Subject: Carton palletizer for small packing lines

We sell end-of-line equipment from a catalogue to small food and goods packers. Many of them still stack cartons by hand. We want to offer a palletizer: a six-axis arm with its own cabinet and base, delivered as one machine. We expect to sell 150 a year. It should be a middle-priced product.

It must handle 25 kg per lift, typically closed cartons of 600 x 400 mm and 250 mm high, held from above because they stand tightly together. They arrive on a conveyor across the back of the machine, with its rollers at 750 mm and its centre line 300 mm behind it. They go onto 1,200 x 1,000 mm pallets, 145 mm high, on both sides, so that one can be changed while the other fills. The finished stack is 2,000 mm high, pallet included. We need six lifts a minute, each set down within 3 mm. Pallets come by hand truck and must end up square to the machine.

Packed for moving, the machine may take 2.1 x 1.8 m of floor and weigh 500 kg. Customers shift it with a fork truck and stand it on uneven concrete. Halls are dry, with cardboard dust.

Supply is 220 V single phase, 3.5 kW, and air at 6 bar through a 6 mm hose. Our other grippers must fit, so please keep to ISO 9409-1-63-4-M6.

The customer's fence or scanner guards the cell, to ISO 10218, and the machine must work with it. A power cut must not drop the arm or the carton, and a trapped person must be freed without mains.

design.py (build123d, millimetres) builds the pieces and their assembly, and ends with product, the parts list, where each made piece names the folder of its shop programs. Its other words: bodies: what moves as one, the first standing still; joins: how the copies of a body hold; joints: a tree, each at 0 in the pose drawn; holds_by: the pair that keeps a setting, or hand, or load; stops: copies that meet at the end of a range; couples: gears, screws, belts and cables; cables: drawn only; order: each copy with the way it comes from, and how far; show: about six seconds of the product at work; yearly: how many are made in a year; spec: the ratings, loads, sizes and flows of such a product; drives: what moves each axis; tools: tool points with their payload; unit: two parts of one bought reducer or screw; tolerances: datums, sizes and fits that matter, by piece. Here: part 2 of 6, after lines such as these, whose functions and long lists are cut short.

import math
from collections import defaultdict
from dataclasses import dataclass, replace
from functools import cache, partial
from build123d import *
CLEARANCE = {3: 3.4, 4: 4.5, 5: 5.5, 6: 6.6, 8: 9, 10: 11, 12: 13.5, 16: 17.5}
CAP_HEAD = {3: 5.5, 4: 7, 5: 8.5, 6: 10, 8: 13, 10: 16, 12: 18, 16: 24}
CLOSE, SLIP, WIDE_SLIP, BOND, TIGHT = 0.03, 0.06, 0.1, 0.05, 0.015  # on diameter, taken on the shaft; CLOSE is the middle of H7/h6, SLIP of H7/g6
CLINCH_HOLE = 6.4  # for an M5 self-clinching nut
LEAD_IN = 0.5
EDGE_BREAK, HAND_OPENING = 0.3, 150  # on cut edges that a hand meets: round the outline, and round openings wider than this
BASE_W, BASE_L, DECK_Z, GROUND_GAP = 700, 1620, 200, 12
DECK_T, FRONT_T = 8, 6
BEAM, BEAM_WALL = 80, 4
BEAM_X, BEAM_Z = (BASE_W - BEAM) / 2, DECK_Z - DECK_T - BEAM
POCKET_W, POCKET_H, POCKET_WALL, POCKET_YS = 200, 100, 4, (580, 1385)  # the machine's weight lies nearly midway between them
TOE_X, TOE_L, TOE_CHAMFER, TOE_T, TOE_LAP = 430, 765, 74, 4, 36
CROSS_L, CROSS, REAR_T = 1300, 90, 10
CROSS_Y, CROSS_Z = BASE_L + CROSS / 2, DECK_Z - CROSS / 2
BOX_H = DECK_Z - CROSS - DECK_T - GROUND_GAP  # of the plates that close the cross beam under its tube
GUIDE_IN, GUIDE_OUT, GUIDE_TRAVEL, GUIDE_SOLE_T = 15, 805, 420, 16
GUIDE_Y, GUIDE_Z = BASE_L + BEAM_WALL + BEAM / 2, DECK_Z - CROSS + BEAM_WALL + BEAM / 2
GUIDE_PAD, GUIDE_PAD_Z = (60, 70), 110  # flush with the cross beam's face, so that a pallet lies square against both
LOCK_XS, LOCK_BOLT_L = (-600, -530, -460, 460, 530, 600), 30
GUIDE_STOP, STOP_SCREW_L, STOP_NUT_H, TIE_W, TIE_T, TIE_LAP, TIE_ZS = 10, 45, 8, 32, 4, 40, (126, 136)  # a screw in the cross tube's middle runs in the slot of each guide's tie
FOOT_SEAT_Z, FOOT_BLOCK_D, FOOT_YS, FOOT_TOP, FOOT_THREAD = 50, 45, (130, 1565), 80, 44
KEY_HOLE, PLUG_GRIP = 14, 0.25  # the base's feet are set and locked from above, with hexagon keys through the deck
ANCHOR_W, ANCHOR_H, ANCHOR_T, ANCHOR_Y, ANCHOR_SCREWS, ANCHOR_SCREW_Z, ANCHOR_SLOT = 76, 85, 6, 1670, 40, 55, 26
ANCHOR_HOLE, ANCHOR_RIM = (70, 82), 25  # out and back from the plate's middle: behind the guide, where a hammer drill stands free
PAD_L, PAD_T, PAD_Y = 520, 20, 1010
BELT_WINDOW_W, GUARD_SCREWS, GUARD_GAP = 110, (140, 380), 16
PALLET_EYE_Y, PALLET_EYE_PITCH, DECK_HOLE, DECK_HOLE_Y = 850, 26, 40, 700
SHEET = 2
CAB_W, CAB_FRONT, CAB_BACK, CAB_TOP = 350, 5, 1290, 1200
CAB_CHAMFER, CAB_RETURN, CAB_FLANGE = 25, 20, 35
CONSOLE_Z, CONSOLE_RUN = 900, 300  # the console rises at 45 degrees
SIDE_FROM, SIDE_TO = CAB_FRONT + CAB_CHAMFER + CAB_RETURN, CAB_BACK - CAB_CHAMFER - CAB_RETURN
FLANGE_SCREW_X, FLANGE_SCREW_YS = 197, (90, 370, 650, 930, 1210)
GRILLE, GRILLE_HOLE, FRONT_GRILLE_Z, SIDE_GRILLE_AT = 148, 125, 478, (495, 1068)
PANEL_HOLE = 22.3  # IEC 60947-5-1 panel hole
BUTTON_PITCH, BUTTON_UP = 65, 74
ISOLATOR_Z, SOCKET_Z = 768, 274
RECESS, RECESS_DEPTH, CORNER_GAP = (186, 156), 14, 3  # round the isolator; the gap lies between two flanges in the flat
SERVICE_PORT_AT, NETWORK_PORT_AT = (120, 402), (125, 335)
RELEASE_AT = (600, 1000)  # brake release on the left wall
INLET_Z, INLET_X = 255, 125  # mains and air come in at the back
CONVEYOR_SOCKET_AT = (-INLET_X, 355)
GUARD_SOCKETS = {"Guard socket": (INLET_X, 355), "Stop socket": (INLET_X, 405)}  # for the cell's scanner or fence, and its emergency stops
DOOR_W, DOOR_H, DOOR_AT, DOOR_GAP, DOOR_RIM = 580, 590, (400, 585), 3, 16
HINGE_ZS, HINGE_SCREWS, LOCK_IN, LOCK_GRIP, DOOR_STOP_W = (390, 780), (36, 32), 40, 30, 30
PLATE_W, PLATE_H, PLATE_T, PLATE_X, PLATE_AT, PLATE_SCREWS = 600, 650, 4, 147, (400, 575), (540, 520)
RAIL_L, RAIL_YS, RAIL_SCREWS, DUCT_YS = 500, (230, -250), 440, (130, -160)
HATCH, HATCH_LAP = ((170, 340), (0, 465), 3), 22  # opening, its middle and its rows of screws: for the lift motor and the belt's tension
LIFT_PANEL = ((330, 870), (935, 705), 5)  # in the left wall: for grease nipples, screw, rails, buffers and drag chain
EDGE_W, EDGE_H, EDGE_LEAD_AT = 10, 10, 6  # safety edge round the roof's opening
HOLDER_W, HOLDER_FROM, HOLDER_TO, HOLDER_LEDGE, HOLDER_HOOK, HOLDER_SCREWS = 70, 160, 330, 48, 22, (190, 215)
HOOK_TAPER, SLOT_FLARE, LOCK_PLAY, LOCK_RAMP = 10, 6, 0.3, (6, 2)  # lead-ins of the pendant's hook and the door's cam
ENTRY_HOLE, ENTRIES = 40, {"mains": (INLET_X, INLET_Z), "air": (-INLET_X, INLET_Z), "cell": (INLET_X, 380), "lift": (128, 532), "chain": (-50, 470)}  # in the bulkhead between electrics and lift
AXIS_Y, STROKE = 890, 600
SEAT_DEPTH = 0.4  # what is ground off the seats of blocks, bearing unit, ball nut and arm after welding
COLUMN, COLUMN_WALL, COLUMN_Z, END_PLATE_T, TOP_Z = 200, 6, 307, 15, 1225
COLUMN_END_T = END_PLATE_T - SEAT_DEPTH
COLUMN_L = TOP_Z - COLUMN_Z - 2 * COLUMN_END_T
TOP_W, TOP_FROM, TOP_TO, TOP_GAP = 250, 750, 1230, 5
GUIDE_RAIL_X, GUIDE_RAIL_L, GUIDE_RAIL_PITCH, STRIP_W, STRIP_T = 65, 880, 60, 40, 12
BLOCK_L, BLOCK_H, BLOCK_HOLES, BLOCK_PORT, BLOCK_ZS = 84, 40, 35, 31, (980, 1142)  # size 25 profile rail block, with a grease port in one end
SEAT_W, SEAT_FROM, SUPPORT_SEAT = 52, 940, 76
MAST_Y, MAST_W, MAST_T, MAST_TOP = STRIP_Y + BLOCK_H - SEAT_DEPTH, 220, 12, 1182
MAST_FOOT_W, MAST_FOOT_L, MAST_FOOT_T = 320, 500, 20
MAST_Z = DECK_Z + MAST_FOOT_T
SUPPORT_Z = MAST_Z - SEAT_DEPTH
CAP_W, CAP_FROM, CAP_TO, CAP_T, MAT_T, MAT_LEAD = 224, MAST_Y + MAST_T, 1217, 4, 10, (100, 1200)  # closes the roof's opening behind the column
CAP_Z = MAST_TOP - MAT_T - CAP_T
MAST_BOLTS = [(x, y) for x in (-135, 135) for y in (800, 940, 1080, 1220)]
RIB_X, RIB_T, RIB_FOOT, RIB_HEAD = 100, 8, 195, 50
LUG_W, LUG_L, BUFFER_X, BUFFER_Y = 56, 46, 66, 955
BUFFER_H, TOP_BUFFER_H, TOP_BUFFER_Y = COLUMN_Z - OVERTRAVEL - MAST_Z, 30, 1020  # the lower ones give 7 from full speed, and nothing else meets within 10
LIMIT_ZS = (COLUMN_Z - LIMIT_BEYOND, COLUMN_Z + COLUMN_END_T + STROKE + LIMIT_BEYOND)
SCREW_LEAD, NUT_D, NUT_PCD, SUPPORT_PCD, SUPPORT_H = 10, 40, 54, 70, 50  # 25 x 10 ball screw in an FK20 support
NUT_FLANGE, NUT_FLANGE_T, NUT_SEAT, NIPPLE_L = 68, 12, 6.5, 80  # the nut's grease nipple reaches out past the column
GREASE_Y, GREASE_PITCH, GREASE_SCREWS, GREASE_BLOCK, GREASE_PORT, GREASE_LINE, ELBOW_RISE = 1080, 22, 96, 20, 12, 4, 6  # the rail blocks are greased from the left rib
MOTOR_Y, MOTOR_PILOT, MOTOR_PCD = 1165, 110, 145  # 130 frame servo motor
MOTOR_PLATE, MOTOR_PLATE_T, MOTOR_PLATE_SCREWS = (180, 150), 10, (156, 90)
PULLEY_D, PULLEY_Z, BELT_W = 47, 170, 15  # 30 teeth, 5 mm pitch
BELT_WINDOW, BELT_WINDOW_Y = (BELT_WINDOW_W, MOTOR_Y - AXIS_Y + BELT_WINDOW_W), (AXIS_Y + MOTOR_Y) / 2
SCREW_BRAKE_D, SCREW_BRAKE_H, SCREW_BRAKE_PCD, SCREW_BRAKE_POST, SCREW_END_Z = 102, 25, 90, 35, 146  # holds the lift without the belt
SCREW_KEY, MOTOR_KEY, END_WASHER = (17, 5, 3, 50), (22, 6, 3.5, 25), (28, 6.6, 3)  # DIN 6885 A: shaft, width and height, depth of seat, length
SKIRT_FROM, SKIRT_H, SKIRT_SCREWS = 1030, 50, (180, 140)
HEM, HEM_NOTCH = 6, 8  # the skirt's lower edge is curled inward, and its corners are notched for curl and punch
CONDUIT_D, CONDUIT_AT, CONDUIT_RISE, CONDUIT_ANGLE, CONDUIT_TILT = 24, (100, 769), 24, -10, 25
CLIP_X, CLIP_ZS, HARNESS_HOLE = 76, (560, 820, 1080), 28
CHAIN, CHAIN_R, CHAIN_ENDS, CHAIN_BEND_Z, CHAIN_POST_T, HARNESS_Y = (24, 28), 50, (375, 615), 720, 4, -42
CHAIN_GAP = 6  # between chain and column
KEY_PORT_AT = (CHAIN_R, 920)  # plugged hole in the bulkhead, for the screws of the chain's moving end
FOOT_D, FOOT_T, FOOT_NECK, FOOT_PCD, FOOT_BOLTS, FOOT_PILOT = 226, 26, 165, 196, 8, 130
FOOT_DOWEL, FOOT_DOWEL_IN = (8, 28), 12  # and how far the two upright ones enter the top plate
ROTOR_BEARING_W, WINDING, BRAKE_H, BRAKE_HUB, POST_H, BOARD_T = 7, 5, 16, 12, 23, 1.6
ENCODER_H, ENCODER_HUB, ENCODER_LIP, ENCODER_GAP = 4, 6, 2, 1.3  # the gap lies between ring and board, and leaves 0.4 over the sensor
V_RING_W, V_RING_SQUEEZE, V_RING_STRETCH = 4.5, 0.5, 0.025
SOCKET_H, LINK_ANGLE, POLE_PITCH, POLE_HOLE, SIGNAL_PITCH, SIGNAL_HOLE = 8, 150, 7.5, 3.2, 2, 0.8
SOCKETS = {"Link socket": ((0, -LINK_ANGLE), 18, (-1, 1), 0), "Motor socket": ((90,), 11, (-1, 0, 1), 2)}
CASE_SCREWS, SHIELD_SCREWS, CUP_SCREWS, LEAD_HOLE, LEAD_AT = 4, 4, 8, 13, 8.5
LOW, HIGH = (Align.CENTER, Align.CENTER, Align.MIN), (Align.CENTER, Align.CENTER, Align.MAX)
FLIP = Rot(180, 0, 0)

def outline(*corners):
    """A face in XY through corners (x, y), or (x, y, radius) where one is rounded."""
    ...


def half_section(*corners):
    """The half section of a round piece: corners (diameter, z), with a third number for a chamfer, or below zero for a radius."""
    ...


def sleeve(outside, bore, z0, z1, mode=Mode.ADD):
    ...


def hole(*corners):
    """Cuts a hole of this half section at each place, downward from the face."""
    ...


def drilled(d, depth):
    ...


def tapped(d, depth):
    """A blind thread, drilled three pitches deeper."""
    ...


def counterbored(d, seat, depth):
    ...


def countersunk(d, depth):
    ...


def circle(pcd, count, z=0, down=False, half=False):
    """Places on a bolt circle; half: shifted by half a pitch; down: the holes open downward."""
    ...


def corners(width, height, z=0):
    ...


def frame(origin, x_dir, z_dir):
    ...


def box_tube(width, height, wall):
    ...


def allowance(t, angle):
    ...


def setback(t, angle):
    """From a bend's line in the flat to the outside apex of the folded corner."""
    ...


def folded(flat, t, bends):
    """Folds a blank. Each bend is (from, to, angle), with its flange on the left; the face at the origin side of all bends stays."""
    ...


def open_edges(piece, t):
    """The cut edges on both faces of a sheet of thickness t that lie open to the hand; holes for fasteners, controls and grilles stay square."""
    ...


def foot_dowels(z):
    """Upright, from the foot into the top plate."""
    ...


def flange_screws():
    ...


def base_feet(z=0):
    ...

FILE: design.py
def deck_flat():
    with BuildSketch() as flat:
        with Locations((0, BASE_L / 2)):
            Rectangle(BASE_W, BASE_L)
        with Locations((0, BELT_WINDOW_Y)):
            SlotOverall(BELT_WINDOW[1], BELT_WINDOW[0], rotation=90, mode=Mode.SUBTRACT)
        with Locations(MAST_BOLTS):
            Circle(CLEARANCE[16] / 2, mode=Mode.SUBTRACT)
        with Locations((0, DECK_HOLE_Y)):
            Circle(DECK_HOLE / 2, mode=Mode.SUBTRACT)  # cables of pallet sensors and screw brake
        with Locations(base_feet()):
            Circle(KEY_HOLE / 2, mode=Mode.SUBTRACT)
    return flat.sketch


@cache
def make_deck():
    with BuildPart() as deck:
        extrude(deck_flat(), DECK_T)
        chamfer(open_edges(deck.part, DECK_T), EDGE_BREAK)
        with Locations(Pos(0, 0, DECK_T)), Locations(flange_screws()):
            drilled(6, DECK_T)
    return deck.part


def mast_pad_flat():
    with BuildSketch() as flat:
        with Locations((0, PAD_Y)):
            RectangleRounded(MAST_FOOT_W + 40, PAD_L, 15)
        with Locations((0, BELT_WINDOW_Y)):
            SlotOverall(BELT_WINDOW[1], BELT_WINDOW[0], rotation=90, mode=Mode.SUBTRACT)
    return flat.sketch


@cache
def make_mast_pad():
    with BuildPart() as pad:
        extrude(mast_pad_flat(), PAD_T)
        chamfer(open_edges(pad.part, PAD_T), EDGE_BREAK)
        with Locations([Pos(x, y) * FLIP for x, y in MAST_BOLTS]):
            hole((16 + 2 * LEAD_IN + 2, 1), (16, -LEAD_IN), (16, -PAD_T))  # tapped from below, where their mouths lie open and are countersunk
        with Locations(guard_screws(PAD_T)):
            drilled(5, PAD_T)
    return pad.part


def guard_screws(z=0):
    return [Pos(0, BELT_WINDOW_Y) * at for at in corners(*GUARD_SCREWS, z)]


def belt_guard_flat():
    with BuildSketch() as flat:
        with Locations((0, BELT_WINDOW_Y)):
            RectangleRounded(GUARD_SCREWS[0] + 24, GUARD_SCREWS[1] + 40, 10)
        with Locations(guard_screws()):
            Circle(CLEARANCE[5] / 2, mode=Mode.SUBTRACT)
        with Locations((0, AXIS_Y)):
            Circle(SCREW_BRAKE_D / 2 + 2, mode=Mode.SUBTRACT)
    return flat.sketch


def plain_flat(width, height):
    with BuildSketch() as flat:
        Rectangle(width, height)
    return flat.sketch


def front_plate_flat():
    return plain_flat(BASE_W, DECK_Z - DECK_T - GROUND_GAP)


def sole_plate_flat():
    """No wider than the cross beam, so that nothing stands in a pallet's way."""
    with BuildSketch() as flat:
        with Locations((0, CROSS_Y)):
            Rectangle(CROSS_L, CROSS)
        with Locations((0, GUIDE_Y)):
            Circle(15, mode=Mode.SUBTRACT)  # passes the guides' stop screw and its socket wrench
    return flat.sketch


def cross_face_flat():
    return plain_flat((CROSS_L - BASE_W) / 2, BOX_H)


def cross_end_flat():
    return plain_flat(CROSS - REAR_T, BOX_H)


BOX_Z = DECK_Z - CROSS - BOX_H / 2


@cache
def make_cross_end():
    with BuildPart() as end:
        extrude(cross_end_flat(), REAR_T)
        with Locations([(k * ANCHOR_SCREWS / 2, ANCHOR_SCREW_Z - BOX_Z, REAR_T) for k in (-1, 1)]):
            drilled(10, REAR_T)
    return end.part


def anchor_sheet(side):
    """An angle from the cross beam's end, at x = 0, to an M12 floor anchor. Its slots let it down onto the floor once the machine is level."""
    line, half, (x, y), rim = setback(ANCHOR_T, 90), ANCHOR_W / 2, ANCHOR_HOLE, ANCHOR_RIM
    top, root = 2 * line - ANCHOR_H, 4 * ANCHOR_T
    blank = [(top, -half, 8), (x - rim, -half, 8), (x + rim, y - rim, 12), (x + rim, y + rim, 12), (x - rim, y + rim, 12), (root, half, 6), (top, half, 8)]
    with BuildSketch() as flat:
        add(outline(*((u, side * v, radius) for u, v, radius in blank)))
        with Locations((x, side * y)):
            Circle(CLEARANCE[12] / 2, mode=Mode.SUBTRACT)
        with Locations([(2 * line - ANCHOR_SCREW_Z, k * ANCHOR_SCREWS / 2) for k in (-1, 1)]):
            SlotOverall(ANCHOR_SLOT, CLEARANCE[10], mode=Mode.SUBTRACT)
    return flat.sketch, ANCHOR_T, [((line, -half), (line, half), 90)]


left_anchor_sheet, right_anchor_sheet = partial(anchor_sheet, -1), partial(anchor_sheet, 1)


def rear_plate_flat():
    return plain_flat(CROSS_L, DECK_Z - GROUND_GAP)


@cache
def make_plate(flat, t, broken=False):
    with BuildPart() as plate:
        extrude(flat(), t)
        if broken:
            chamfer(open_edges(plate.part, t), EDGE_BREAK)
    return plate.part


@cache
def make_rear_plate():
    with BuildPart() as plate:
        extrude(rear_plate_flat(), REAR_T)
        chamfer(open_edges(plate.part, REAR_T), EDGE_BREAK)
        with Locations([(x, GUIDE_Z - (DECK_Z + GROUND_GAP) / 2, REAR_T) for x in LOCK_XS]):
            drilled(10, REAR_T)
    return plate.part


SIDE_BEAM_L = BASE_L - FRONT_T


@cache
def make_side_beam():
    with BuildPart() as beam:
        extrude(box_tube(BEAM, BEAM, BEAM_WALL), SIDE_BEAM_L)
        with Locations([frame((0, BEAM / 2, PALLET_EYE_Y - FRONT_T + side * PALLET_EYE_PITCH / 2), (1, 0, 0), (0, 1, 0)) for side in (-1, 1)]):
            drilled(4, BEAM_WALL)
        with Locations([frame((0, side * BEAM / 2, y - FRONT_T), (1, 0, 0), (0, side, 0)) for side in (-1, 1) for y in FOOT_YS]):
            drilled(KEY_HOLE, BEAM_WALL)
    return beam.part


POCKET_L = 2 * (TOE_X - TOE_T)


@cache
def make_fork_pocket():
    with BuildPart() as pocket:
        extrude(box_tube(POCKET_W, POCKET_H, POCKET_WALL), POCKET_L / 2, both=True)
        chamfer(pocket.edges().filter_by(Plane.XY), EDGE_BREAK)
    return pocket.part


@cache
def make_cross_tube():
    with BuildPart() as tube:
        extrude(box_tube(CROSS, CROSS, BEAM_WALL), CROSS_L / 2, both=True)
        chamfer(tube.edges().filter_by(Plane.XY), EDGE_BREAK)
        with Locations([frame((CROSS / 2, GUIDE_Z - CROSS_Z, x), (0, 0, 1), (1, 0, 0)) for x in LOCK_XS]):
            drilled(CLEARANCE[10], BEAM_WALL)
        with Locations(frame((GUIDE_Y - CROSS_Y, -CROSS / 2, 0), (1, 0, 0), (0, -1, 0))):
            drilled(CLEARANCE[GUIDE_STOP], BEAM_WALL)
    return tube.part


def toe_wall_sheet():
    """The flat runs along the wall, from its lap behind the front plate; x = 0 is the first bend."""
    second = TOE_CHAMFER * math.sqrt(2) - 2 * setback(TOE_T, 45)
    third = second + TOE_L - FRONT_T - TOE_CHAMFER - setback(TOE_T, 45) - setback(TOE_T, 90)
    end = third + TOE_X - BASE_W / 2 - setback(TOE_T, 90)
    with BuildSketch() as flat:
        add(outline((-TOE_LAP, -POCKET_H / 2), (end, -POCKET_H / 2), (end, POCKET_H / 2), (-TOE_LAP, POCKET_H / 2)))
        with Locations((second + POCKET_YS[0] - FRONT_T - TOE_CHAMFER - setback(TOE_T, 45), 0)):
            RectangleRounded(POCKET_W - 20, POCKET_H - 30, 8, mode=Mode.SUBTRACT)
    return flat.sketch, TOE_T, [((x, POCKET_H / 2), (x, -POCKET_H / 2), angle) for x, angle in ((0, 45), (second, 45), (third, 90))]


@cache
def make_folded(sheet, broken=False):
    flat, t, bends = sheet()
    with BuildPart() as piece:
        add(folded(flat, t, bends))
        if broken:
            chamfer(open_edges(piece.part, t), EDGE_BREAK)
    return piece.part


def toe_lid_flat():
    width = TOE_X - BASE_W / 2
    return outline((0, FRONT_T), (width - TOE_CHAMFER, FRONT_T), (width, FRONT_T + TOE_CHAMFER, 8), (width, TOE_L, 8), (0, TOE_L))


@cache
def make_foot_block():
    with BuildPart() as block:
        revolve(half_section((16, 0), (FOOT_BLOCK_D, 0, 1), (FOOT_BLOCK_D, BEAM_Z - FOOT_SEAT_Z), (20, BEAM_Z - FOOT_SEAT_Z), (20, FOOT_THREAD), (16, FOOT_THREAD)), Axis.Z)
    return block.part


GUIDE_ARM_L = GUIDE_OUT - BEAM / 2 - GUIDE_IN
GUIDE_LEG_L = GUIDE_Z - FOOT_SEAT_Z - GUIDE_SOLE_T


@cache
def make_mitred_tube(length):
    """Square at z = 0 and mitred at its length, with the long side toward +x."""
    with BuildPart() as tube:
        extrude(box_tube(BEAM, BEAM, BEAM_WALL), length + BEAM)
        split(bisect_by=Plane((0, 0, length), z_dir=(-1, 0, 1)), keep=Keep.BOTTOM)
    return tube.part


def guide_tie_flat():
    """Welded in a guide's inner end; its tail lies in the other guide, and its slot ends the travel both ways. The stop screw is at the origin."""
    half, wall, tail, root = TIE_W / 2, BEAM / 2 - BEAM_WALL, -GUIDE_TRAVEL - TIE_W / 2, GUIDE_IN + TIE_LAP
    with BuildSketch() as flat:
        add(outline((tail, -half, 8), (tail, half, 8), (root, half, 4), (root, -wall), (GUIDE_IN, -wall), (GUIDE_IN, -half, 4)))
        with Locations((-GUIDE_TRAVEL / 2, 0)):
            SlotOverall(GUIDE_TRAVEL + GUIDE_STOP, CLEARANCE[GUIDE_STOP], mode=Mode.SUBTRACT)
    return flat.sketch


def guide_pad_flat():
    with BuildSketch() as flat:
        RectangleRounded(*GUIDE_PAD, 6)
    return flat.sketch


def guide_sole_flat():
    with BuildSketch() as flat:
        RectangleRounded(BEAM, BEAM, 2 * BEAM_WALL)
    return flat.sketch


@cache
def make_guide_sole():
    with BuildPart() as sole:
        extrude(guide_sole_flat(), GUIDE_SOLE_T)
        chamfer(open_edges(sole.part, GUIDE_SOLE_T), EDGE_BREAK)
        with Locations((0, 0, GUIDE_SOLE_T)):
            drilled(16, GUIDE_SOLE_T)
    return sole.part


# ================================================================ lift
def motor_plate_screws(z=0):
    return [Pos(0, MOTOR_Y) * at for at in corners(*MOTOR_PLATE_SCREWS, z)]


BUFFERS = [(-BUFFER_X, BUFFER_Y), (BUFFER_X, BUFFER_Y)]
CHAIN_X, CHAIN_Y = -CHAIN_R - CHAIN[0] / 2, AXIS_Y - (COLUMN + CHAIN[1]) / 2 - CHAIN_GAP  # the post of the drag chain
CHAIN_POST_XS = (CHAIN_X - 26, CHAIN_X - 50)


def screw_brake_places(z, down=False):
    """The belt leaves between two of them."""
    return [Rot(0, 0, 30) * at for at in circle(SCREW_BRAKE_PCD, 3, z, down)]


def mast_foot_flat():
    with BuildSketch() as flat:
        with Locations((0, PAD_Y)):
            RectangleRounded(MAST_FOOT_W, MAST_FOOT_L, 15)
        with Locations(MAST_BOLTS):
            Circle(CLEARANCE[16] / 2 + 1.25, mode=Mode.SUBTRACT)
        with Locations((0, AXIS_Y)):
            Circle(24, mode=Mode.SUBTRACT)
        with Locations((0, MOTOR_Y)):
            Circle(36, mode=Mode.SUBTRACT)
    return flat.sketch


@cache
def make_mast_foot():
    with BuildPart() as foot:
        extrude(mast_foot_flat(), MAST_FOOT_T)
        with BuildSketch(Plane.XY.offset(MAST_FOOT_T)) as seat:
            with Locations((0, AXIS_Y + SUPPORT_SEAT / 2)):
                Rectangle(SUPPORT_SEAT, MAST_FOOT_L, align=(Align.CENTER, Align.MAX))
        extrude(seat.sketch, -SEAT_DEPTH, mode=Mode.SUBTRACT)
        with Locations((0, AXIS_Y)), Locations(circle(SUPPORT_PCD, 4, MAST_FOOT_T, half=True) + screw_brake_places(MAST_FOOT_T)):
            drilled(6, MAST_FOOT_T)
        with Locations(motor_plate_screws(MAST_FOOT_T)):
            drilled(8, MAST_FOOT_T)
        with Locations([(x, y, MAST_FOOT_T) for x, y in BUFFERS]):
            drilled(10, MAST_FOOT_T)
        with Locations([(x, CHAIN_Y, MAST_FOOT_T) for x in CHAIN_POST_XS]):
            drilled(6, MAST_FOOT_T)
    return foot.part


def block_screws():
    """On the mast's web, in its flat: x across, y the height."""
    return [Pos(side * GUIDE_RAIL_X, z) * at for side in (-1, 1) for z in BLOCK_ZS for at in corners(BLOCK_HOLES, BLOCK_HOLES)]


def mast_web_flat():
    return outline((-MAST_W / 2, MAST_Z), (MAST_W / 2, MAST_Z), (MAST_W / 2, MAST_TOP, 10), (-MAST_W / 2, MAST_TOP, 10))


@cache
def make_mast_web():
    with BuildPart() as web:
        extrude(mast_web_flat(), MAST_T)
        with BuildSketch() as seats:
            with Locations((-GUIDE_RAIL_X, MAST_TOP), (GUIDE_RAIL_X, MAST_TOP)):
                Rectangle(SEAT_W, 2 * (MAST_TOP - SEAT_FROM))
        extrude(seats.sketch, SEAT_DEPTH, mode=Mode.SUBTRACT)
        with Locations((0, 0, MAST_T)), Locations(block_screws()):
            drilled(CLEARANCE[6], MAST_T)
        with Locations([(0, z, MAST_T) for z in LIMIT_ZS]):
            drilled(12, MAST_T)  # M12 x 1 for the limit switches
    return web.part


def mast_rib_flat():
    height = CAP_Z - MAST_Z
    return outline((0, 0), (RIB_FOOT, 0), (RIB_FOOT, 40, 10), (RIB_HEAD, height, 10), (0, height))


def grease_screws(z):
    return [Pos(0, side * GREASE_SCREWS / 2, z) for side in (-1, 1)]


@cache
def make_mast_rib():
    with BuildPart() as rib:
        extrude(mast_rib_flat(), RIB_T)
        with Locations((GREASE_Y - MAST_Y - MAST_T, sum(BLOCK_ZS) / 2 - MAST_Z)), Locations(grease_screws(RIB_T)):
            drilled(5, RIB_T)
    return rib.part


def mast_cap_flat():
    with BuildSketch() as flat:
        with Locations((0, (CAP_FROM + CAP_TO) / 2)):
            RectangleRounded(CAP_W, CAP_TO - CAP_FROM, 5)
        with Locations(MAT_LEAD):
            Circle(3, mode=Mode.SUBTRACT)
    return flat.sketch


def stop_lug_flat():
    reach = MAST_Y - TOP_BUFFER_Y
    return outline((-LUG_W / 2, reach), (-LUG_W / 2, -17, 8), (LUG_W / 2, -17, 8), (LUG_W / 2, reach))


@cache
def make_stop_lug():
    with BuildPart() as lug:
        extrude(stop_lug_flat(), END_PLATE_T)
        with Locations((0, 0, END_PLATE_T)):
            drilled(8, END_PLATE_T)
    return lug.part


def motor_plate_flat():
    """Its slots set the belt's tension."""
    with BuildSketch() as flat:
        RectangleRounded(*MOTOR_PLATE, 8)
        Circle(MOTOR_PILOT / 2 + 0.25, mode=Mode.SUBTRACT)
        with Locations(corners(*MOTOR_PLATE_SCREWS)):
            SlotOverall(22, 10, rotation=90, mode=Mode.SUBTRACT)
    return flat.sketch


@cache
def make_motor_plate():
    with BuildPart() as plate:
        extrude(motor_plate_flat(), MOTOR_PLATE_T)
        with Locations(circle(MOTOR_PCD, 4, MOTOR_PLATE_T, half=True)):
            drilled(8, MOTOR_PLATE_T)
    return plate.part


CHAIN_SCREWS = (14, 36)  # below each end of the drag chain


def chain_post_sheet():
    """Its foot is screwed to the mast's; in the flat."""
    line, top = setback(CHAIN_POST_T, 90), CHAIN_ENDS[1] - MAST_Z
    on_foot = lambda x: 2 * line - (CHAIN_X - x)
    half, end = 11, on_foot(CHAIN_POST_XS[1] - 12)
    with BuildSketch() as flat:
        add(outline(*((x, y, 4) for x, y in ((-half, end), (half, end), (half, top), (-half, top)))))
        with Locations([(0, on_foot(x)) for x in CHAIN_POST_XS]):
            Circle(CLEARANCE[6] / 2, mode=Mode.SUBTRACT)
        with Locations([(0, top - down) for down in CHAIN_SCREWS]):
            Circle(CLEARANCE[5] / 2, mode=Mode.SUBTRACT)
    return flat.sketch, CHAIN_POST_T, [((half, line), (-half, line), 90)]


@cache
def make_column_tube():
    wall = lambda x, z: frame((x, -COLUMN / 2, z - COLUMN_Z - COLUMN_END_T), (1, 0, 0), (0, -1, 0))
    with BuildPart() as tube:
        extrude(box_tube(COLUMN, COLUMN, COLUMN_WALL), COLUMN_L)
        with Locations([wall(CHAIN_R, CHAIN_ENDS[0] - down) for down in CHAIN_SCREWS] + [wall(CLIP_X, z) for z in CLIP_ZS]):
            drilled(5, COLUMN_WALL)
    return tube.part


def rail_screws(z):
    return [Pos(0, at.position.Y, z) for at in GridLocations(0, GUIDE_RAIL_PITCH, 1, GUIDE_RAIL_L // GUIDE_RAIL_PITCH + 1).local_locations]


@cache
def make_rail_strip():
    with BuildPart() as strip:
        Box(STRIP_W, GUIDE_RAIL_L, STRIP_T, align=HIGH)
        with Locations(rail_screws(0)):
            drilled(6, STRIP_T)
    return strip.part


def column_sole_flat():
    """Its tongue meets the upper buffer and works the limit switches."""
    half, lug = COLUMN / 2, LUG_W / 2
    with BuildSketch() as flat:
        add(outline((-half, -half, 12), (half, -half, 12), (half, half, 12), (lug, half, 5), (lug, half + LUG_L, 5), (-lug, half + LUG_L, 5), (-lug, half, 5), (-half, half, 12)))
        Circle(NUT_D / 2 + 1, mode=Mode.SUBTRACT)  # the nut finds the screw's axis before it is tightened
        with Locations((CHAIN_R, HARNESS_Y)):
            Circle(HARNESS_HOLE / 2, mode=Mode.SUBTRACT)
    return flat.sketch


@cache
def make_column_sole():
    with BuildPart() as sole:
        extrude(column_sole_flat(), COLUMN_END_T)
        with Locations(circle(NUT_PCD, 6, COLUMN_END_T, half=True)):
            drilled(6, COLUMN_END_T)
    return sole.part


def skirt_screws(z=0):
    return [Pos(0, (SKIRT_FROM + TOP_TO) / 2) * at for at in corners(*SKIRT_SCREWS, z)]


def top_plate_flat():
    with BuildSketch() as flat:
        with Locations((0, (TOP_FROM + TOP_TO) / 2)):
            RectangleRounded(TOP_W, TOP_TO - TOP_FROM, 5)
        with Locations((0, AXIS_Y)):
            Circle(FOOT_PILOT / 2 + 0.1, mode=Mode.SUBTRACT)
    return flat.sketch

@cache
def make_top_plate():
    with BuildPart() as plate:
        extrude(top_plate_flat(), COLUMN_END_T)
        chamfer(open_edges(plate.part, COLUMN_END_T), EDGE_BREAK)
        with Locations((0, AXIS_Y)), Locations(circle(FOOT_PCD, FOOT_BOLTS, COLUMN_END_T, half=True)):
            drilled(12, COLUMN_END_T)
        with Locations((0, AXIS_Y)), Locations(foot_dowels(COLUMN_END_T)):
            drilled(FOOT_DOWEL[0], COLUMN_END_T)
        with Locations(skirt_screws(COLUMN_END_T)):
            countersunk(5, COLUMN_END_T)
        with Locations((*CONDUIT_AT, COLUMN_END_T)):
            drilled(20, COLUMN_END_T)  # M20 x 1.5 for the conduit
    return plate.part


def skirt_sheet():
    """Hangs under the top plate's overhang, and covers the mast's head when the lift is down. Its lower edge is round and four sheets wide."""
    side, back, curl = TOP_W / 2 - setback(SHEET, 90), TOP_TO - setback(SHEET, 90), allowance(SHEET, 180)
    straight = SKIRT_H - setback(SHEET, 90) - 2 * SHEET
    notch, line, edge = straight - SHEET, straight + curl / 2, straight + curl + HEM
    x, y, end, root = side - CORNER_GAP, back - CORNER_GAP, back - HEM_NOTCH, side + 2 * CORNER_GAP
    half = [(side + edge, SKIRT_FROM), (side + edge, end), (side + notch, end), (side + notch, y), (root, y), (root, end), (x, end), (x, back + notch), (side - HEM_NOTCH, back + notch), (side - HEM_NOTCH, back + edge)]
    with BuildSketch() as flat:
        add(outline(*half, *((-u, v) for u, v in half[::-1])))
        with Locations(skirt_screws()):
            Circle(CLINCH_HOLE / 2, mode=Mode.SUBTRACT)
    bends = lambda out, wide, angle: [((side + out, end), (side + out, SKIRT_FROM), angle), ((-side - out, SKIRT_FROM), (-side - out, end), angle), ((-wide, back + out), (wide, back + out), angle)]
    return flat.sketch, SHEET, bends(0, x, -90) + bends(line, side - HEM_NOTCH, -180)


# ================================================================ cabinet; in a wall's flat, y is the height above the floor
WALL_TOP = CAB_TOP - SHEET
CONSOLE_UNDER = CONSOLE_Z - SHEET * math.sqrt(2)  # where the console's underside meets the front


def end_wall(rise, top):
    """Outline and bends of the front or the back, with its two chamfers and returns; the top edge climbs by rise to each mm of depth."""
    zone, short = allowance(SHEET, 45) / 2, setback(SHEET, 45)
    first = CAB_W / 2 - CAB_CHAMFER - short
    second = first + CAB_CHAMFER * math.sqrt(2) - 2 * short
    edge = second + CAB_RETURN - short
    heights = [top, top + rise * (CAB_CHAMFER - 1), top + rise * (CAB_CHAMFER + CAB_RETURN)]
    half = [(edge, DECK_Z), (edge, heights[2]), (second + zone, heights[1]), (second - zone, heights[1]), (first + zone, top)] if rise else [(edge, DECK_Z), (edge, top)]
    bends = [((x, z), (x, DECK_Z), 45) for x, z in zip((first, second), heights)] + [((-x, DECK_Z), (-x, z), 45) for x, z in zip((first, second), heights)]
    return outline(*half, *((-x, z) for x, z in half[::-1])), bends


def front_sheet():
    blank, bends = end_wall(1, CONSOLE_UNDER)
    with BuildSketch() as flat:
        add(blank)
        with Locations((0, FRONT_GRILLE_Z)):
            Rectangle(GRILLE_HOLE, GRILLE_HOLE, mode=Mode.SUBTRACT)
        with Locations((0, ISOLATOR_Z)):
            RectangleRounded(*RECESS, 3, mode=Mode.SUBTRACT)
        with Locations((0, SOCKET_Z)):
            Circle(PANEL_HOLE / 2, mode=Mode.SUBTRACT)
    return flat.sketch, SHEET, bends


@cache
def make_cabinet_front():
    """The level part of its top edge lies in the seam under the console, and stays square."""
    in_seam = lambda edge: edge.center().Y > CONSOLE_UNDER - SHEET and edge.bounding_box().size.Y < SHEET
    with BuildPart() as front:
        add(folded(*front_sheet()))
        chamfer([edge for edge in open_edges(front.part, SHEET) if not in_seam(edge)], EDGE_BREAK)
    return front.part


def isolator_tray_sheet():
    """Welded behind the front's opening, with its corners welded shut."""
    a, b = (size / 2 + SHEET - setback(SHEET, 90) for size in RECESS)
    x, y, leg = a - CORNER_GAP, b - CORNER_GAP, RECESS_DEPTH - setback(SHEET, 90)
    with BuildSketch() as flat:
        Rectangle(2 * (a + leg), 2 * y)
        Rectangle(2 * x, 2 * (b + leg))
        Circle(PANEL_HOLE / 2, mode=Mode.SUBTRACT)
    return flat.sketch, SHEET, [((a, y), (a, -y), 90), ((-a, -y), (-a, y), 90), ((-x, b), (x, b), 90), ((x, -b), (-x, -b), 90)]


def panel_screws(panel):
    (width, height), (x, z), rows = panel
    return [(x + at.position.X, z + at.position.Y) for at in GridLocations(width + HATCH_LAP + 2, (height - 40) / (rows - 1), 2, rows).local_locations]


def panel_flat(panel):
    (width, height), middle, _ = panel
    with BuildSketch() as flat:
        with Locations(middle):
            RectangleRounded(width + 2 * HATCH_LAP, height + 2 * HATCH_LAP, 8)
        with Locations(panel_screws(panel)):
            Circle(CLEARANCE[5] / 2 + 0.25, mode=Mode.SUBTRACT)
    return flat.sketch


hatch_flat, lift_panel_flat = partial(panel_flat, HATCH), partial(panel_flat, LIFT_PANEL)


def panel_opening(panel):
    """Cuts a wall for a panel and its clinch nuts."""
    size, middle, _ = panel
    with Locations(middle):
        RectangleRounded(*size, 8, mode=Mode.SUBTRACT)
    with Locations(panel_screws(panel)):
        Circle(CLINCH_HOLE / 2, mode=Mode.SUBTRACT)


def back_sheet():
    blank, bends = end_wall(0, WALL_TOP)
    with BuildSketch() as flat:
        add(blank)
        panel_opening(HATCH)
        with Locations((-INLET_X, INLET_Z), (INLET_X, INLET_Z), CONVEYOR_SOCKET_AT, *GUARD_SOCKETS.values()):
            Circle(PANEL_HOLE / 2, mode=Mode.SUBTRACT)
    return flat.sketch, SHEET, bends


def side_wall():
    """Blank of a side with its foot flange, and the flange's bend line; x runs from front to back."""
    line = DECK_Z + setback(SHEET, 90)
    edge = line - CAB_FLANGE + setback(SHEET, 90)
    knee = CAB_FRONT + WALL_TOP - CONSOLE_UNDER
    with BuildSketch() as flat:
        add(outline((SIDE_FROM, edge, 3), (SIDE_TO, edge, 3), (SIDE_TO, WALL_TOP), (knee, WALL_TOP, SHEET), (SIDE_FROM, CONSOLE_UNDER + SIDE_FROM - CAB_FRONT)))
        with Locations([(y, edge + CAB_W / 2 - SHEET + CAB_FLANGE - FLANGE_SCREW_X) for y in FLANGE_SCREW_YS]):
            Circle(4, mode=Mode.SUBTRACT)
    return flat.sketch, ((SIDE_TO, line), (SIDE_FROM, line))


def right_side_sheet():
    blank, line = side_wall()
    with BuildSketch() as flat:
        add(blank)
        with Locations(SIDE_GRILLE_AT):
            Rectangle(GRILLE_HOLE, GRILLE_HOLE, mode=Mode.SUBTRACT)
    return flat.sketch, SHEET, [(*line, 90)]


HINGE_Y = DOOR_AT[0] + (DOOR_W + DOOR_GAP) / 2
LOCK_Y = DOOR_AT[0] - DOOR_W / 2 + LOCK_IN


def hinge_screws(side):
    """(y, z) on the door's side of the hinges, -1, or on the wall's, 1."""
    return [(HINGE_Y + side * HINGE_SCREWS[0] / 2, z + k * HINGE_SCREWS[1] / 2) for z in HINGE_ZS for k in (-1, 1)]


def left_side_sheet():
    blank, line = side_wall()
    with BuildSketch() as flat:
        add(blank)
        with Locations(DOOR_AT):
            RectangleRounded(DOOR_W + 2 * DOOR_GAP, DOOR_H + 2 * DOOR_GAP, 2, mode=Mode.SUBTRACT)
        with Locations(hinge_screws(1)):
            Circle(CLINCH_HOLE / 2, mode=Mode.SUBTRACT)
        panel_opening(LIFT_PANEL)
        with Locations(RELEASE_AT):
            Circle(PANEL_HOLE / 2, mode=Mode.SUBTRACT)
    return flat.sketch, SHEET, [(*line, -90)]


def bulkhead_flat():
    """Keeps hands and dust that come through the roof's opening from the electrics."""
    half = CAB_W / 2 - SHEET
    with BuildSketch() as flat:
        add(outline((-half, DECK_Z, 3), (half, DECK_Z, 3), (half, WALL_TOP), (-half, WALL_TOP)))
        with Locations(*ENTRIES.values(), KEY_PORT_AT):
            Circle(ENTRY_HOLE / 2, mode=Mode.SUBTRACT)
    return flat.sketch


def door_sheet():
    """Stiffened by a rim at top and bottom, which passes above and below the door stop."""
    front, back, rim = DOOR_AT[0] - DOOR_W / 2, DOOR_AT[0] + DOOR_W / 2, DOOR_RIM - setback(SHEET, 90)
    low, high = (DOOR_AT[1] + side * (DOOR_H / 2 - setback(SHEET, 90)) for side in (-1, 1))
    with BuildSketch() as flat:
        add(outline((front, low - rim, 3), (back, low - rim, 3), (back, high + rim, 3), (front, high + rim, 3)))
        with Locations(hinge_screws(-1)):
            Circle(CLINCH_HOLE / 2, mode=Mode.SUBTRACT)
        with Locations((LOCK_Y, DOOR_AT[1])):
            Circle(PANEL_HOLE / 2, mode=Mode.SUBTRACT)
    return flat.sketch, SHEET, [((front, high), (back, high), 90), ((back, low), (front, low), 90)]


def door_stop_sheet():
    """An angle behind the door's edge; the lock's cam goes behind its leg."""
    half, short = DOOR_H / 2 - 20, setback(SHEET, 90)
    line = DOOR_STOP_W / 2 - short
    edge = line + LOCK_GRIP - LOCK_PLAY - SHEET - short
    return outline((-DOOR_STOP_W / 2, -half, 3), (edge, -half, 3), (edge, half, 3), (-DOOR_STOP_W / 2, half, 3)), SHEET, [((line, half), (line, -half), 90)]


BUTTON_XS = [k * BUTTON_PITCH for k in range(-2, 3)]
ROOF_OPENING, ROOF_OPENING_Y = (TOP_W + 2 * TOP_GAP, TOP_TO - TOP_FROM + 2 * TOP_GAP), (TOP_FROM + TOP_TO) / 2
EDGE_LEAD = (110, TOP_FROM - TOP_GAP - EDGE_LEAD_AT)


def top_sheet():
    """Roof and console in one; the flat's y is the roof's, and its upper face is the outside."""
    half, knee = CAB_W / 2, CAB_FRONT + CONSOLE_RUN
    line = knee + setback(SHEET, 45)
    foot = line + setback(SHEET, 45) - CONSOLE_RUN * math.sqrt(2)
    right = [(half - CAB_CHAMFER, foot - SHEET), (half, foot - SHEET + CAB_CHAMFER * math.sqrt(2)), (half, CAB_BACK - CAB_CHAMFER), (half - CAB_CHAMFER, CAB_BACK)]
    with BuildSketch() as flat:
        add(outline(*right, *((-x, y) for x, y in right[::-1])))
        with Locations((0, ROOF_OPENING_Y)):
            RectangleRounded(*ROOF_OPENING, 8, mode=Mode.SUBTRACT)
        with Locations(EDGE_LEAD):
            Circle(2.5, mode=Mode.SUBTRACT)
        with Locations(SERVICE_PORT_AT, NETWORK_PORT_AT, *((x, foot + BUTTON_UP) for x in BUTTON_XS)):
            Circle(PANEL_HOLE / 2, mode=Mode.SUBTRACT)
        with Locations([(0, foot + up) for up in HOLDER_SCREWS]):
            Circle(CLINCH_HOLE / 2, mode=Mode.SUBTRACT)
    return flat.sketch, SHEET, [((half, line), (-half, line), -45)]


def pendant_holder_sheet():
    """The pendant hangs on the upper hook, its cable on the ledge."""
    short, half = setback(SHEET, 90), HOLDER_W / 2
    low, high = HOLDER_FROM + short, HOLDER_TO - short
    right = [(half, low - HOLDER_LEDGE + short, 8), (half, high + 6), (half - HOOK_TAPER, high + HOLDER_HOOK - short, 4)]
    with BuildSketch() as flat:
        add(outline(*right, *((-x, *rest) for x, *rest in right[::-1])))
        with Locations([(0, up) for up in HOLDER_SCREWS]):
            Circle(CLEARANCE[5] / 2, mode=Mode.SUBTRACT)
    return flat.sketch, SHEET, [((-half, high), (half, high), 90), ((half, low), (-half, low), 90)]


# Units that are screwed to the mounting plate: place, width, height, depth
PLATE_UNITS = {"Lift drive": ((-235, -15), 60, 170, 170), "Arm supply": ((-20, -15), 278, 178, 64), "Mains filter": ((170, -15), 55, 110, 45), "Braking resistor": ((235, -15), 60, 165, 30)}
# Units on the two rails: rail, middle, width, height, depth
RAIL_UNITS = {"Breaker": (0, 228, 36, 85, 70), "Contactor": (0, 183, 45, 80, 85), "Safety relay": (0, 68, 90, 100, 115), "Logic supply": (0, -12, 63, 125, 115),
              "PLC": (0, -91, 90, 90, 75), "Motion controller": (0, -193, 110, 110, 60), "Terminal row": (1, 185, 120, 55, 45), "Bus contactor": (1, 100, 45, 90, 95),
              "Arm breaker": (1, 57, 36, 85, 70), "Shunt regulator": (1, 2, 70, 90, 60), "Logic fuses": (1, -62, 54, 70, 60), "Backup supply": (1, -126, 70, 110, 110),
              "Brake supply": (1, -179, 32, 125, 102), "Air regulator": (1, -220, 45, 100, 55)}


def unit_screws(name):
    (x, y), _, height, _ = PLATE_UNITS[name]
    return [Pos(x, y + side * (height / 2 + 8)) for side in (-1, 1)]


def strip_screws(y):
    return [Pos(x * RAIL_SCREWS / 2, y) for x in (-1, 1)]


def mounting_plate_flat():
    with BuildSketch() as flat:
        RectangleRounded(PLATE_W, PLATE_H, 10)
        with Locations(corners(*PLATE_SCREWS)):
            Circle(3.5, mode=Mode.SUBTRACT)
    return flat.sketch


@cache
def make_mounting_plate():
    with BuildPart() as plate:
        extrude(mounting_plate_flat(), -PLATE_T)
        with Locations([at for name in PLATE_UNITS for at in unit_screws(name)] + [at for y in RAIL_YS + DUCT_YS for at in strip_screws(y)]):
            drilled(4, PLATE_T)
    return plate.part


# ================================================================ standard and bought parts
@cache
def make_screw(standard, d, length):
    head = {"ISO4762": [(0, d), (CAP_HEAD[d], d), (CAP_HEAD[d], 0), (d, 0)], "ISO10642": [(0, 0), (2.24 * d, 0), (d, -0.62 * d)],
            "ISO7380": [(0, 0.55 * d), (0.8 * d, 0.55 * d), (1.75 * d, 0.2 * d), (1.75 * d, 0), (d, 0)], "ISO4017": [(0, 0), (d, 0)], "ISO4026": [(0, 0), (d, 0)]}[standard]
    with BuildPart() as screw:
        revolve(half_section(*head, (d, -length, min(0.12 * d, 0.6)), (0, -length)), Axis.Z)
        if standard == "ISO4017":
            hexagon(1.5 * d, 0, 0.625 * d)
        else:
            hexagon((0.8 if standard == "ISO4762" else 0.55) * d, head[0][1] - 0.4 * d, head[0][1], Mode.SUBTRACT)
    return screw.part


def hexagon(across, z0, z1, mode=Mode.ADD):
    with BuildSketch(Plane.XY.offset(z0)) as flats:
        RegularPolygon(across / 2, 6, major_radius=False)
    extrude(flats.sketch, z1 - z0, mode=mode)


def block(width, height, z0, z1, x=0, y=0, radius=0, mode=Mode.ADD):
    with BuildSketch(Plane.XY.offset(z0)) as plan:
        with Locations((x, y)):
            RectangleRounded(width, height, radius) if radius else Rectangle(width, height)
    extrude(plan.sketch, z1 - z0, mode=mode)


@cache
def make_turned(*section):
    with BuildPart() as piece:
        revolve(half_section(*section), Axis.Z)
    return piece.part


def make_ring(outside, bore, z0, z1):
    return make_turned((bore, z0), (outside, z0), (outside, z1), (bore, z1))


@cache
def make_nut(d, across, height):
    with BuildPart() as nut:
        hexagon(across, 0, height)
        Cylinder(d / 2, 3 * height, mode=Mode.SUBTRACT)
    return nut.part


@cache
def make_o_ring(bore):
    with BuildPart() as ring:
        Torus(bore / 2 + 1, 1)
    return ring.part


def make_lip_seal(bore, outside, width):
    return make_turned((outside, 0), (outside, -width), (outside - 2.4, -width), (outside - 2.4, -1.2), (bore + 2, -1.2), (bore + 2, 0.5 - width), (bore - 0.3, 1.2 - width), (bore + 0.8, 0))


def make_v_ring(j):
    """Drawn free: it is stretched on the cable tube, and its lip presses on the washer on the rotor shaft's nose, at z = 0."""
    d = j.tube[0]
    bore = (1 - V_RING_STRETCH) * d
    return make_turned((bore, V_RING_W), (d + 4, V_RING_W), (d + 4, 2.2), (d + 2.4, 2), (d + 11, 0.3), (d + 10.4, -V_RING_SQUEEZE), (d + 9.2, -V_RING_SQUEEZE), (bore, 1.8))


def make_seal_washer(j):
    _, bore, outside, t = j.washer
    return make_turned((bore, 0, 0.3), (outside, 0), (outside, t, 0.3), (bore, t))


def race(d, width, play):
    """The line on which two rings of a bearing meet."""
    return [(d + play, 0), (d + play, -0.25 * width), (d + play + 0.3 * width, -0.5 * width), (d + play, -0.75 * width), (d + play, -width)]


@cache
def make_roller_ring(j, outer):
    bore, outside, width = j.roller
    thread, pcd, *_ = j.ring_bolts if outer else j.roller_bolts
    with BuildPart() as ring:
        revolve(half_section(*race((bore + outside) / 2 - 5, width, 0.04 * outer), *((outside if outer else bore, z) for z in (-width, 0))), Axis.Z)
        with Locations(circle(pcd, j.count)):
            drilled(CLEARANCE[thread] if outer else thread, width)
    return ring.part


def make_ball_ring(j, outer):
    return make_turned(*race(j.shaft[0] + 4.5, ROTOR_BEARING_W, 0.04 * outer), *((j.bearing[1] if outer else j.shaft[0], z) for z in (-ROTOR_BEARING_W, 0)))


def shaft_bore(j, z0, z1):
    """Cuts the bore with a flat that fits an end of the rotor shaft."""
    with BuildSketch(Plane.XY.offset(z0)) as bore:
        Circle(j.shaft[0] / 2 - 1)
        split(bisect_by=Plane.YZ.offset(j.flat), keep=Keep.BOTTOM)
    extrude(bore.sketch, z1 - z0, mode=Mode.SUBTRACT)


@cache
def make_flexspline(j):
    d, floor, bore = j.cup[0], -j.hub_back - j.cup[3], j.cup_bore
    with BuildPart() as cup:
        revolve(half_section((bore, -j.hub_back), (j.cup[2], -j.hub_back), (j.cup[2], floor), (d, floor, -2), (d, -j.cup_back), (d - 2, -j.cup_back), (d - 2, floor - 1, -1), (j.cup[2], floor - 1), (j.cup[2], floor - 8), (bore, floor - 8)), Axis.Z)
        with Locations(circle(j.cup_bolts[1], CUP_SCREWS, -j.hub_back)):
            drilled(j.cup_bolts[0], j.cup[3] + 8)
    return cup.part


@cache
def make_friction_shim(j):
    with BuildPart() as shim:
        sleeve(j.roller[0], j.cup_bore + WIDE_SLIP, 0, j.shim)
        with Locations(circle(j.cup_bolts[1], CUP_SCREWS, j.shim)):
            drilled(CLEARANCE[j.cup_bolts[0]], j.shim)
    return shim.part


@cache
def make_circular_spline(j):
    thread, pcd, _ = j.spline_bolts
    with BuildPart() as spline:
        sleeve(j.spline[0] - CLOSE, j.cup[0] + 0.2, -j.spline_seat, -j.spline_front)
        sleeve(pcd - CAP_HEAD[thread] - 1, j.cup[0] + 0.2, -j.cup_back, -j.spline_seat)
        with Locations(circle(pcd, j.spline_count, -j.spline_front, half=True)):
            drilled(CLEARANCE[thread], j.spline_seat - j.spline_front)
    return spline.part


@cache
def make_wave_generator(j):
    d, hub, nose = j.cup[0] - 2.2, j.shaft[0] + 8, j.bearing[1] + 10
    with BuildPart() as cam:
        revolve(half_section((0, -j.wave_front), (hub, -j.wave_front), (hub, -1 - j.spline_front), (d, -1 - j.spline_front, 1), (d, 1 - j.cup_back), (nose, 1 - j.cup_back), (nose, 6 - j.cup_back), (0, 6 - j.cup_back)), Axis.Z)
        shaft_bore(j, -j.cup_back, 0)
    return cam.part


def make_stator(j):
    d, bore, length = j.stator
    steps = [(0, -6, 3), (-WINDING, -6, 3), (-WINDING, -BOND, 0), (WINDING - length, -BOND, 0), (WINDING - length, -6, 3), (-length, -6, 3)]
    return make_turned(*((d + less, z - j.stator_front) for z, less, _ in steps), *((bore + more, z - j.stator_front) for z, _, more in steps[::-1]))


def make_rotor(j):
    return make_ring(j.stator[1] - 1, j.shaft[0] + 8, WINDING - j.stator_front - j.stator[2], -j.stator_front - WINDING)


@cache
def make_brake(j):
    d, bore, disc = j.brake[0], j.shaft[0] + 8, j.brake[0] - 18
    with BuildPart() as brake:
        revolve(half_section((bore, 0), (d, 0), (d, -BRAKE_H, 1), (bore, -BRAKE_H), (bore, -5.2), (disc, -5.2), (disc, -2.3), (bore, -2.3)), Axis.Z)
        with Locations(circle(d - 9, 3)):
            drilled(CLEARANCE[j.brake[1]], BRAKE_H)
    return brake.part


@cache
def make_brake_disc(j):
    with BuildPart() as disc:
        sleeve(j.shaft[0] + 3, 0, -1, 0)  # bears on the rear bearing's inner ring
        sleeve(j.shaft[0] + 6, 0, -BRAKE_HUB, -1)
        sleeve(j.brake[0] - 20, 0, -5, -2.5)
        shaft_bore(j, -BRAKE_HUB, 0)
    return disc.part


@cache
def make_circlip(j):
    """As it sits in its groove, with its gap over the shaft's flat."""
    t, groove, lug, _ = j.clip
    eyes = [Rot(0, 0, side * 16) * Pos((groove + lug) / 2, 0) for side in (-1, 1)]
    with BuildPart() as clip:
        with BuildSketch():
            with Locations((-0.15 * lug, 0)):
                Circle(groove / 2 + 0.55 * lug)
            with Locations(eyes):
                Circle(0.48 * lug)
                Circle(1, mode=Mode.SUBTRACT)
            Circle(groove / 2, mode=Mode.SUBTRACT)
            Rectangle(groove, 3, align=(Align.MIN, Align.CENTER), mode=Mode.SUBTRACT)
        extrude(amount=t)
    return clip.part


def make_motor_encoder_ring(j):
    """Its steel carrier slides over the shaft's end, at z = 0, as far as its lip, and is set in retaining compound."""
    seat, face = j.shaft[0] - 2, -ENCODER_LIP
    return make_turned((j.shaft[1], face), (j.encoder[0], face), (j.encoder[0], face + ENCODER_H), (j.shaft[0] + 4, face + ENCODER_H), (j.shaft[0] + 4, 4.5), (seat, 4.5, 0.3), (seat, 0), (j.shaft[1], 0))


def make_tube_bush(j):
    """Rounds off an end of the cable tube for the wires."""
    d, bore = j.tube
    return make_turned((bore - 1, -5), (bore + TIGHT, -5), (bore + TIGHT, 0), (d - 1.5, 0), (d - 1.5, 1), (bore - 1, 1, -0.9))


def make_pin(d, length):
    return make_turned((0, 0), (d, 0, 0.1 * d), (d, length, 0.1 * d), (0, length))


def make_dowel(d, length):
    """Its outer end, at z = 0, is tapped for a puller."""
    return make_turned((0, -length), (d + TIGHT, -length, 0.8), (d + TIGHT, 0, 0.4), (d / 2 + 1, 0), (d / 2 + 1, -d), (0, -d))


def encoder_screw(j, out):
    """On the output encoder ring's hub, this far out from the cable tube."""
    return Rot(0, 0, -75) * frame(((j.tube[0] - 1 - BOND) / 2 + out, 0, ENCODER_HUB / 2), (0, 0, 1), (1, 0, 0))


@cache
def make_output_encoder_ring(j):
    with BuildPart() as ring:
        sleeve(j.encoder[0], j.tube[0] - 1, ENCODER_HUB, ENCODER_HUB + ENCODER_H)
        sleeve(j.tube[0] + 8, j.tube[0] - 1, 0, ENCODER_HUB)
        with Locations(encoder_screw(j, 4.5)):
            drilled(3, 5.5)
    return ring.part


@cache
def make_post(d, height):
    with BuildPart() as post:
        hexagon(CAP_HEAD[d], 0, height)
        Cylinder(d / 2, 2 * d, align=HIGH)
        with Locations((0, 0, height)):
            tapped(d, 2 * d + 2)
    return post.part


@cache
def make_board_socket(name):
    """With its plugs in it. Each pole has its own, so that a made-up wire goes through the cable tube."""
    *_, poles, signals = SOCKETS[name]
    low, high = min(*poles, signals), max(*poles, signals)
    with BuildPart() as socket_body:
        block(7, (high - low + 1) * POLE_PITCH, -4, 0, y=(low + high) / 2 * POLE_PITCH, radius=2)
        with Locations([(0, k * POLE_PITCH) for k in poles]):
            Cylinder(3.2, SOCKET_H, align=HIGH)
        block(5, 5, -SOCKET_H, 0, y=signals * POLE_PITCH)
    return socket_body.part


@cache
def make_levelling_foot():
    with BuildPart() as foot:
        revolve(half_section((0, 0), (70, 0), (70, 6), (30, 14), (16, 14), (16, FOOT_TOP, 0.6), (0, FOOT_TOP)), Axis.Z)
        hexagon(19, 14, 24)
        hexagon(8, FOOT_TOP - 8, FOOT_TOP, Mode.SUBTRACT)
    return foot.part


@cache
def make_jam_screw():
    """Locks a foot from above; the foot's smaller key passes through it."""
    with BuildPart() as screw:
        Cylinder(8, 8, align=LOW)
        hexagon(10, 0, 8, Mode.SUBTRACT)
    return screw.part


def rail_section(play):
    half = [(11.5 + play, 0), (11.5 + play, 8), (8.5 + play, 11), (8.5 + play, 14), (11.5 + play, 17), (11.5 + play, 20), (9.5, 22 + play)]
    return Plane.XZ * outline(*half, *((-x, z) for x, z in half[::-1]))


@cache
def make_guide_rail():
    with BuildPart() as rail:
        extrude(rail_section(0), GUIDE_RAIL_L / 2, both=True)
        with Locations(rail_screws(22)):
            counterbored(6, 11, 22)
    return rail.part


BLOCK_PORT_AT = frame((0, BLOCK_L / 2, BLOCK_PORT), (1, 0, 0), (0, 1, 0))


@cache
def make_rail_block():
    with BuildPart() as carriage:
        block(48, 58, 5.5, BLOCK_H)
        block(46, BLOCK_L, 5.5, BLOCK_H - 2)
        extrude(rail_section(0.03), 50, both=True, mode=Mode.SUBTRACT)
        with Locations(corners(BLOCK_HOLES, BLOCK_HOLES, BLOCK_H)):
            tapped(6, 10)
        with Locations(BLOCK_PORT_AT):
            tapped(6, 7)
    return carriage.part


@cache
def make_grease_elbow():
    """The line leaves along +x."""
    with BuildPart() as elbow:
        block(16, 10, 0, ELBOW_RISE + 5, x=3, radius=2)
        Cylinder(3, 5, align=HIGH)
        sleeve(2, 0, -5, ELBOW_RISE, Mode.SUBTRACT)
        with Locations(frame((11, 0, ELBOW_RISE), (0, 0, 1), (1, 0, 0))):
            drilled(GREASE_LINE + 0.1, 13)
    return elbow.part


GREASE_PLACES = [(k - 1.5) * GREASE_PITCH for k in range(4)]
NIPPLE_HEAD = ((4.5, -7), (4.5, -5), (6.5, -4), (6.5, -2), (4, 0))  # DIN 71412, back from its tip


@cache
def make_grease_block():
    """A nipple on top for each line that enters from -x."""
    tip = GREASE_BLOCK + 12
    with BuildPart() as manifold:
        block(GREASE_BLOCK, GREASE_SCREWS + 14, 0, GREASE_BLOCK)
        with Locations([(0, y) for y in GREASE_PLACES]):
            add(make_turned((0, GREASE_BLOCK), (8, GREASE_BLOCK), (8, tip - 7), *((d, tip + z) for d, z in NIPPLE_HEAD), (0, tip)))
            with Locations((0, 0, tip)):
                drilled(2, tip - GREASE_PORT)
            with Locations(frame((-GREASE_BLOCK / 2, 0, GREASE_PORT), (0, 0, 1), (-1, 0, 0))):
                drilled(GREASE_LINE + 0.1, GREASE_BLOCK / 2 + 2)
        with Locations(grease_screws(GREASE_BLOCK)):
            drilled(CLEARANCE[5], GREASE_BLOCK)
    return manifold.part


@cache
def make_nut_nipple():
    with BuildPart() as nipple:
        revolve(half_section((0, -5), (6, -5), (6, NIPPLE_L - 7), *((d, NIPPLE_L + z) for d, z in NIPPLE_HEAD), (0, NIPPLE_L)), Axis.Z)
        hexagon(8, 0, NIPPLE_L - 9)
        Cylinder(1, 3 * NIPPLE_L, mode=Mode.SUBTRACT)
    return nipple.part


SUPPORT_TOP, PULLEY_H, SET_SCREW_Z = SUPPORT_Z + SUPPORT_H, 29, 24.5
KEY_TOP, SCREW_BRAKE_TOP = PULLEY_Z + PULLEY_H - 1, DECK_Z - SCREW_BRAKE_POST


def key_body(key, top, mode=Mode.ADD):
    """A parallel key, or its seat, on the +x side of a shaft."""
    d, side, seat, length = key
    with BuildSketch(Plane((d / 2 - seat, 0, top - length / 2), (0, 0, 1), (1, 0, 0))) as plan:
        SlotOverall(length, side)
    extrude(plan.sketch, side, mode=mode)


def keyway(key, z0, z1):
    d, side, seat, _ = key
    reach = d / 2 - seat + side + 0.3
    block(reach, side + CLOSE, z0, z1, x=reach / 2, mode=Mode.SUBTRACT)


@cache
def make_key(key):
    with BuildPart() as piece:
        key_body(key, KEY_TOP)
    return piece.part


@cache
def make_ball_screw():
    top = COLUMN_Z + STROKE + 100
    with BuildPart() as screw:
        revolve(half_section((0, SCREW_END_Z), (17, SCREW_END_Z, 0.5), (17, PULLEY_Z + PULLEY_H), (20, PULLEY_Z + PULLEY_H, 0.5), (20, SUPPORT_TOP), (25, SUPPORT_TOP), (25, top, 2), (0, top)), Axis.Z)
        key_body(SCREW_KEY, KEY_TOP, Mode.SUBTRACT)
        with Locations(Pos(0, 0, SCREW_END_Z) * FLIP):
            tapped(6, 15)
    return screw.part


NUT_PORT = frame((-NUT_FLANGE / 2, 0, -NUT_FLANGE_T / 2), (0, 1, 0), (-1, 0, 0))


def nut_screws(z):
    return circle(NUT_PCD, 6, z - NUT_FLANGE_T, down=True, half=True)


@cache
def make_ball_nut():
    with BuildPart() as nut:
        revolve(half_section((25.1, -NUT_FLANGE_T), (NUT_FLANGE, -NUT_FLANGE_T), (NUT_FLANGE, 0), (NUT_D, 0), (NUT_D, 70, 1), (25.1, 70)), Axis.Z)
        with Locations(nut_screws(0)):
            counterbored(6, NUT_SEAT, NUT_FLANGE_T)
        with Locations(NUT_PORT):
            hole((6, 1), (6, -7), (3, -7), (3, -NUT_FLANGE / 2))
    return nut.part


@cache
def make_screw_support():
    with BuildPart() as support:
        block(68, 68, -SUPPORT_H, 22 - SUPPORT_H, radius=6)
        sleeve(57, 0, -SUPPORT_H, -1)
        revolve(half_section((0, 0), *race(32, SUPPORT_H, 0.04), (0, -SUPPORT_H)), Axis.Z, mode=Mode.SUBTRACT)
        with Locations(circle(SUPPORT_PCD, 4, 22 - SUPPORT_H, half=True)):
            drilled(CLEARANCE[6], 22)
    return support.part


@cache
def make_pulley(key):
    bore = key[0]
    with BuildPart() as pulley:
        revolve(half_section((bore, 0), (54, 0), (54, 1.5), (PULLEY_D, 1.5), (PULLEY_D, 18.5), (54, 18.5), (54, 20), (38, 20), (38, PULLEY_H), (bore, PULLEY_H)), Axis.Z)
        with Locations(frame((19, 0, SET_SCREW_Z), (0, 0, 1), (1, 0, 0))):
            drilled(5, 19)
        keyway(key, 0, PULLEY_H)
    return pulley.part


@cache
def make_screw_brake():
    """z = 0 is its top."""
    d, disc = SCREW_BRAKE_D, SCREW_BRAKE_PCD - 12
    with BuildPart() as brake:
        revolve(half_section((32, 0), (d, 0, 1), (d, -SCREW_BRAKE_H, 1), (32, -SCREW_BRAKE_H), (32, -8.2), (disc, -8.2), (disc, -3.8), (32, -3.8)), Axis.Z)
        with Locations(screw_brake_places(0)):
            drilled(CLEARANCE[6], SCREW_BRAKE_H)
    return brake.part


@cache
def make_screw_brake_hub():
    with BuildPart() as hub:
        sleeve(30, SCREW_KEY[0], SCREW_END_Z, PULLEY_Z)
        sleeve(SCREW_BRAKE_PCD - 14, 30, SCREW_BRAKE_TOP - 8, SCREW_BRAKE_TOP - 4)
        keyway(SCREW_KEY, SCREW_END_Z, PULLEY_Z)
    return hub.part


@cache
def make_belt():
    with BuildPart() as belt:
        with BuildSketch():
            SlotCenterToCenter(MOTOR_Y - AXIS_Y, PULLEY_D + 5, rotation=90)
            SlotCenterToCenter(MOTOR_Y - AXIS_Y, PULLEY_D, rotation=90, mode=Mode.SUBTRACT)
        extrude(amount=BELT_W)
    return belt.part


MOTOR_SHAFT_L = MAST_Z + MOTOR_PLATE_T - PULLEY_Z


@cache
def make_lift_motor():
    with BuildPart() as motor:
        block(130, 130, 0, 190, radius=10)
        with Locations(circle(MOTOR_PCD + 10, 4, 12, half=True)):
            Cylinder(16, 200, align=LOW, mode=Mode.SUBTRACT)
        sleeve(MOTOR_PILOT, 0, -5, 0)
        sleeve(86, 0, 190, 225)
        with Locations((-25, 0, 190), (25, 0, 190)):
            Cylinder(12, 50, align=LOW)
        revolve(half_section((0, -5), (22.04, -5), (22.04, 20), (60.04, 20), (60.04, 120), (0, 120)), Axis.Z, mode=Mode.SUBTRACT)
        with Locations(circle(MOTOR_PCD, 4, 12, half=True)):
            drilled(CLEARANCE[8], 12)
    return motor.part
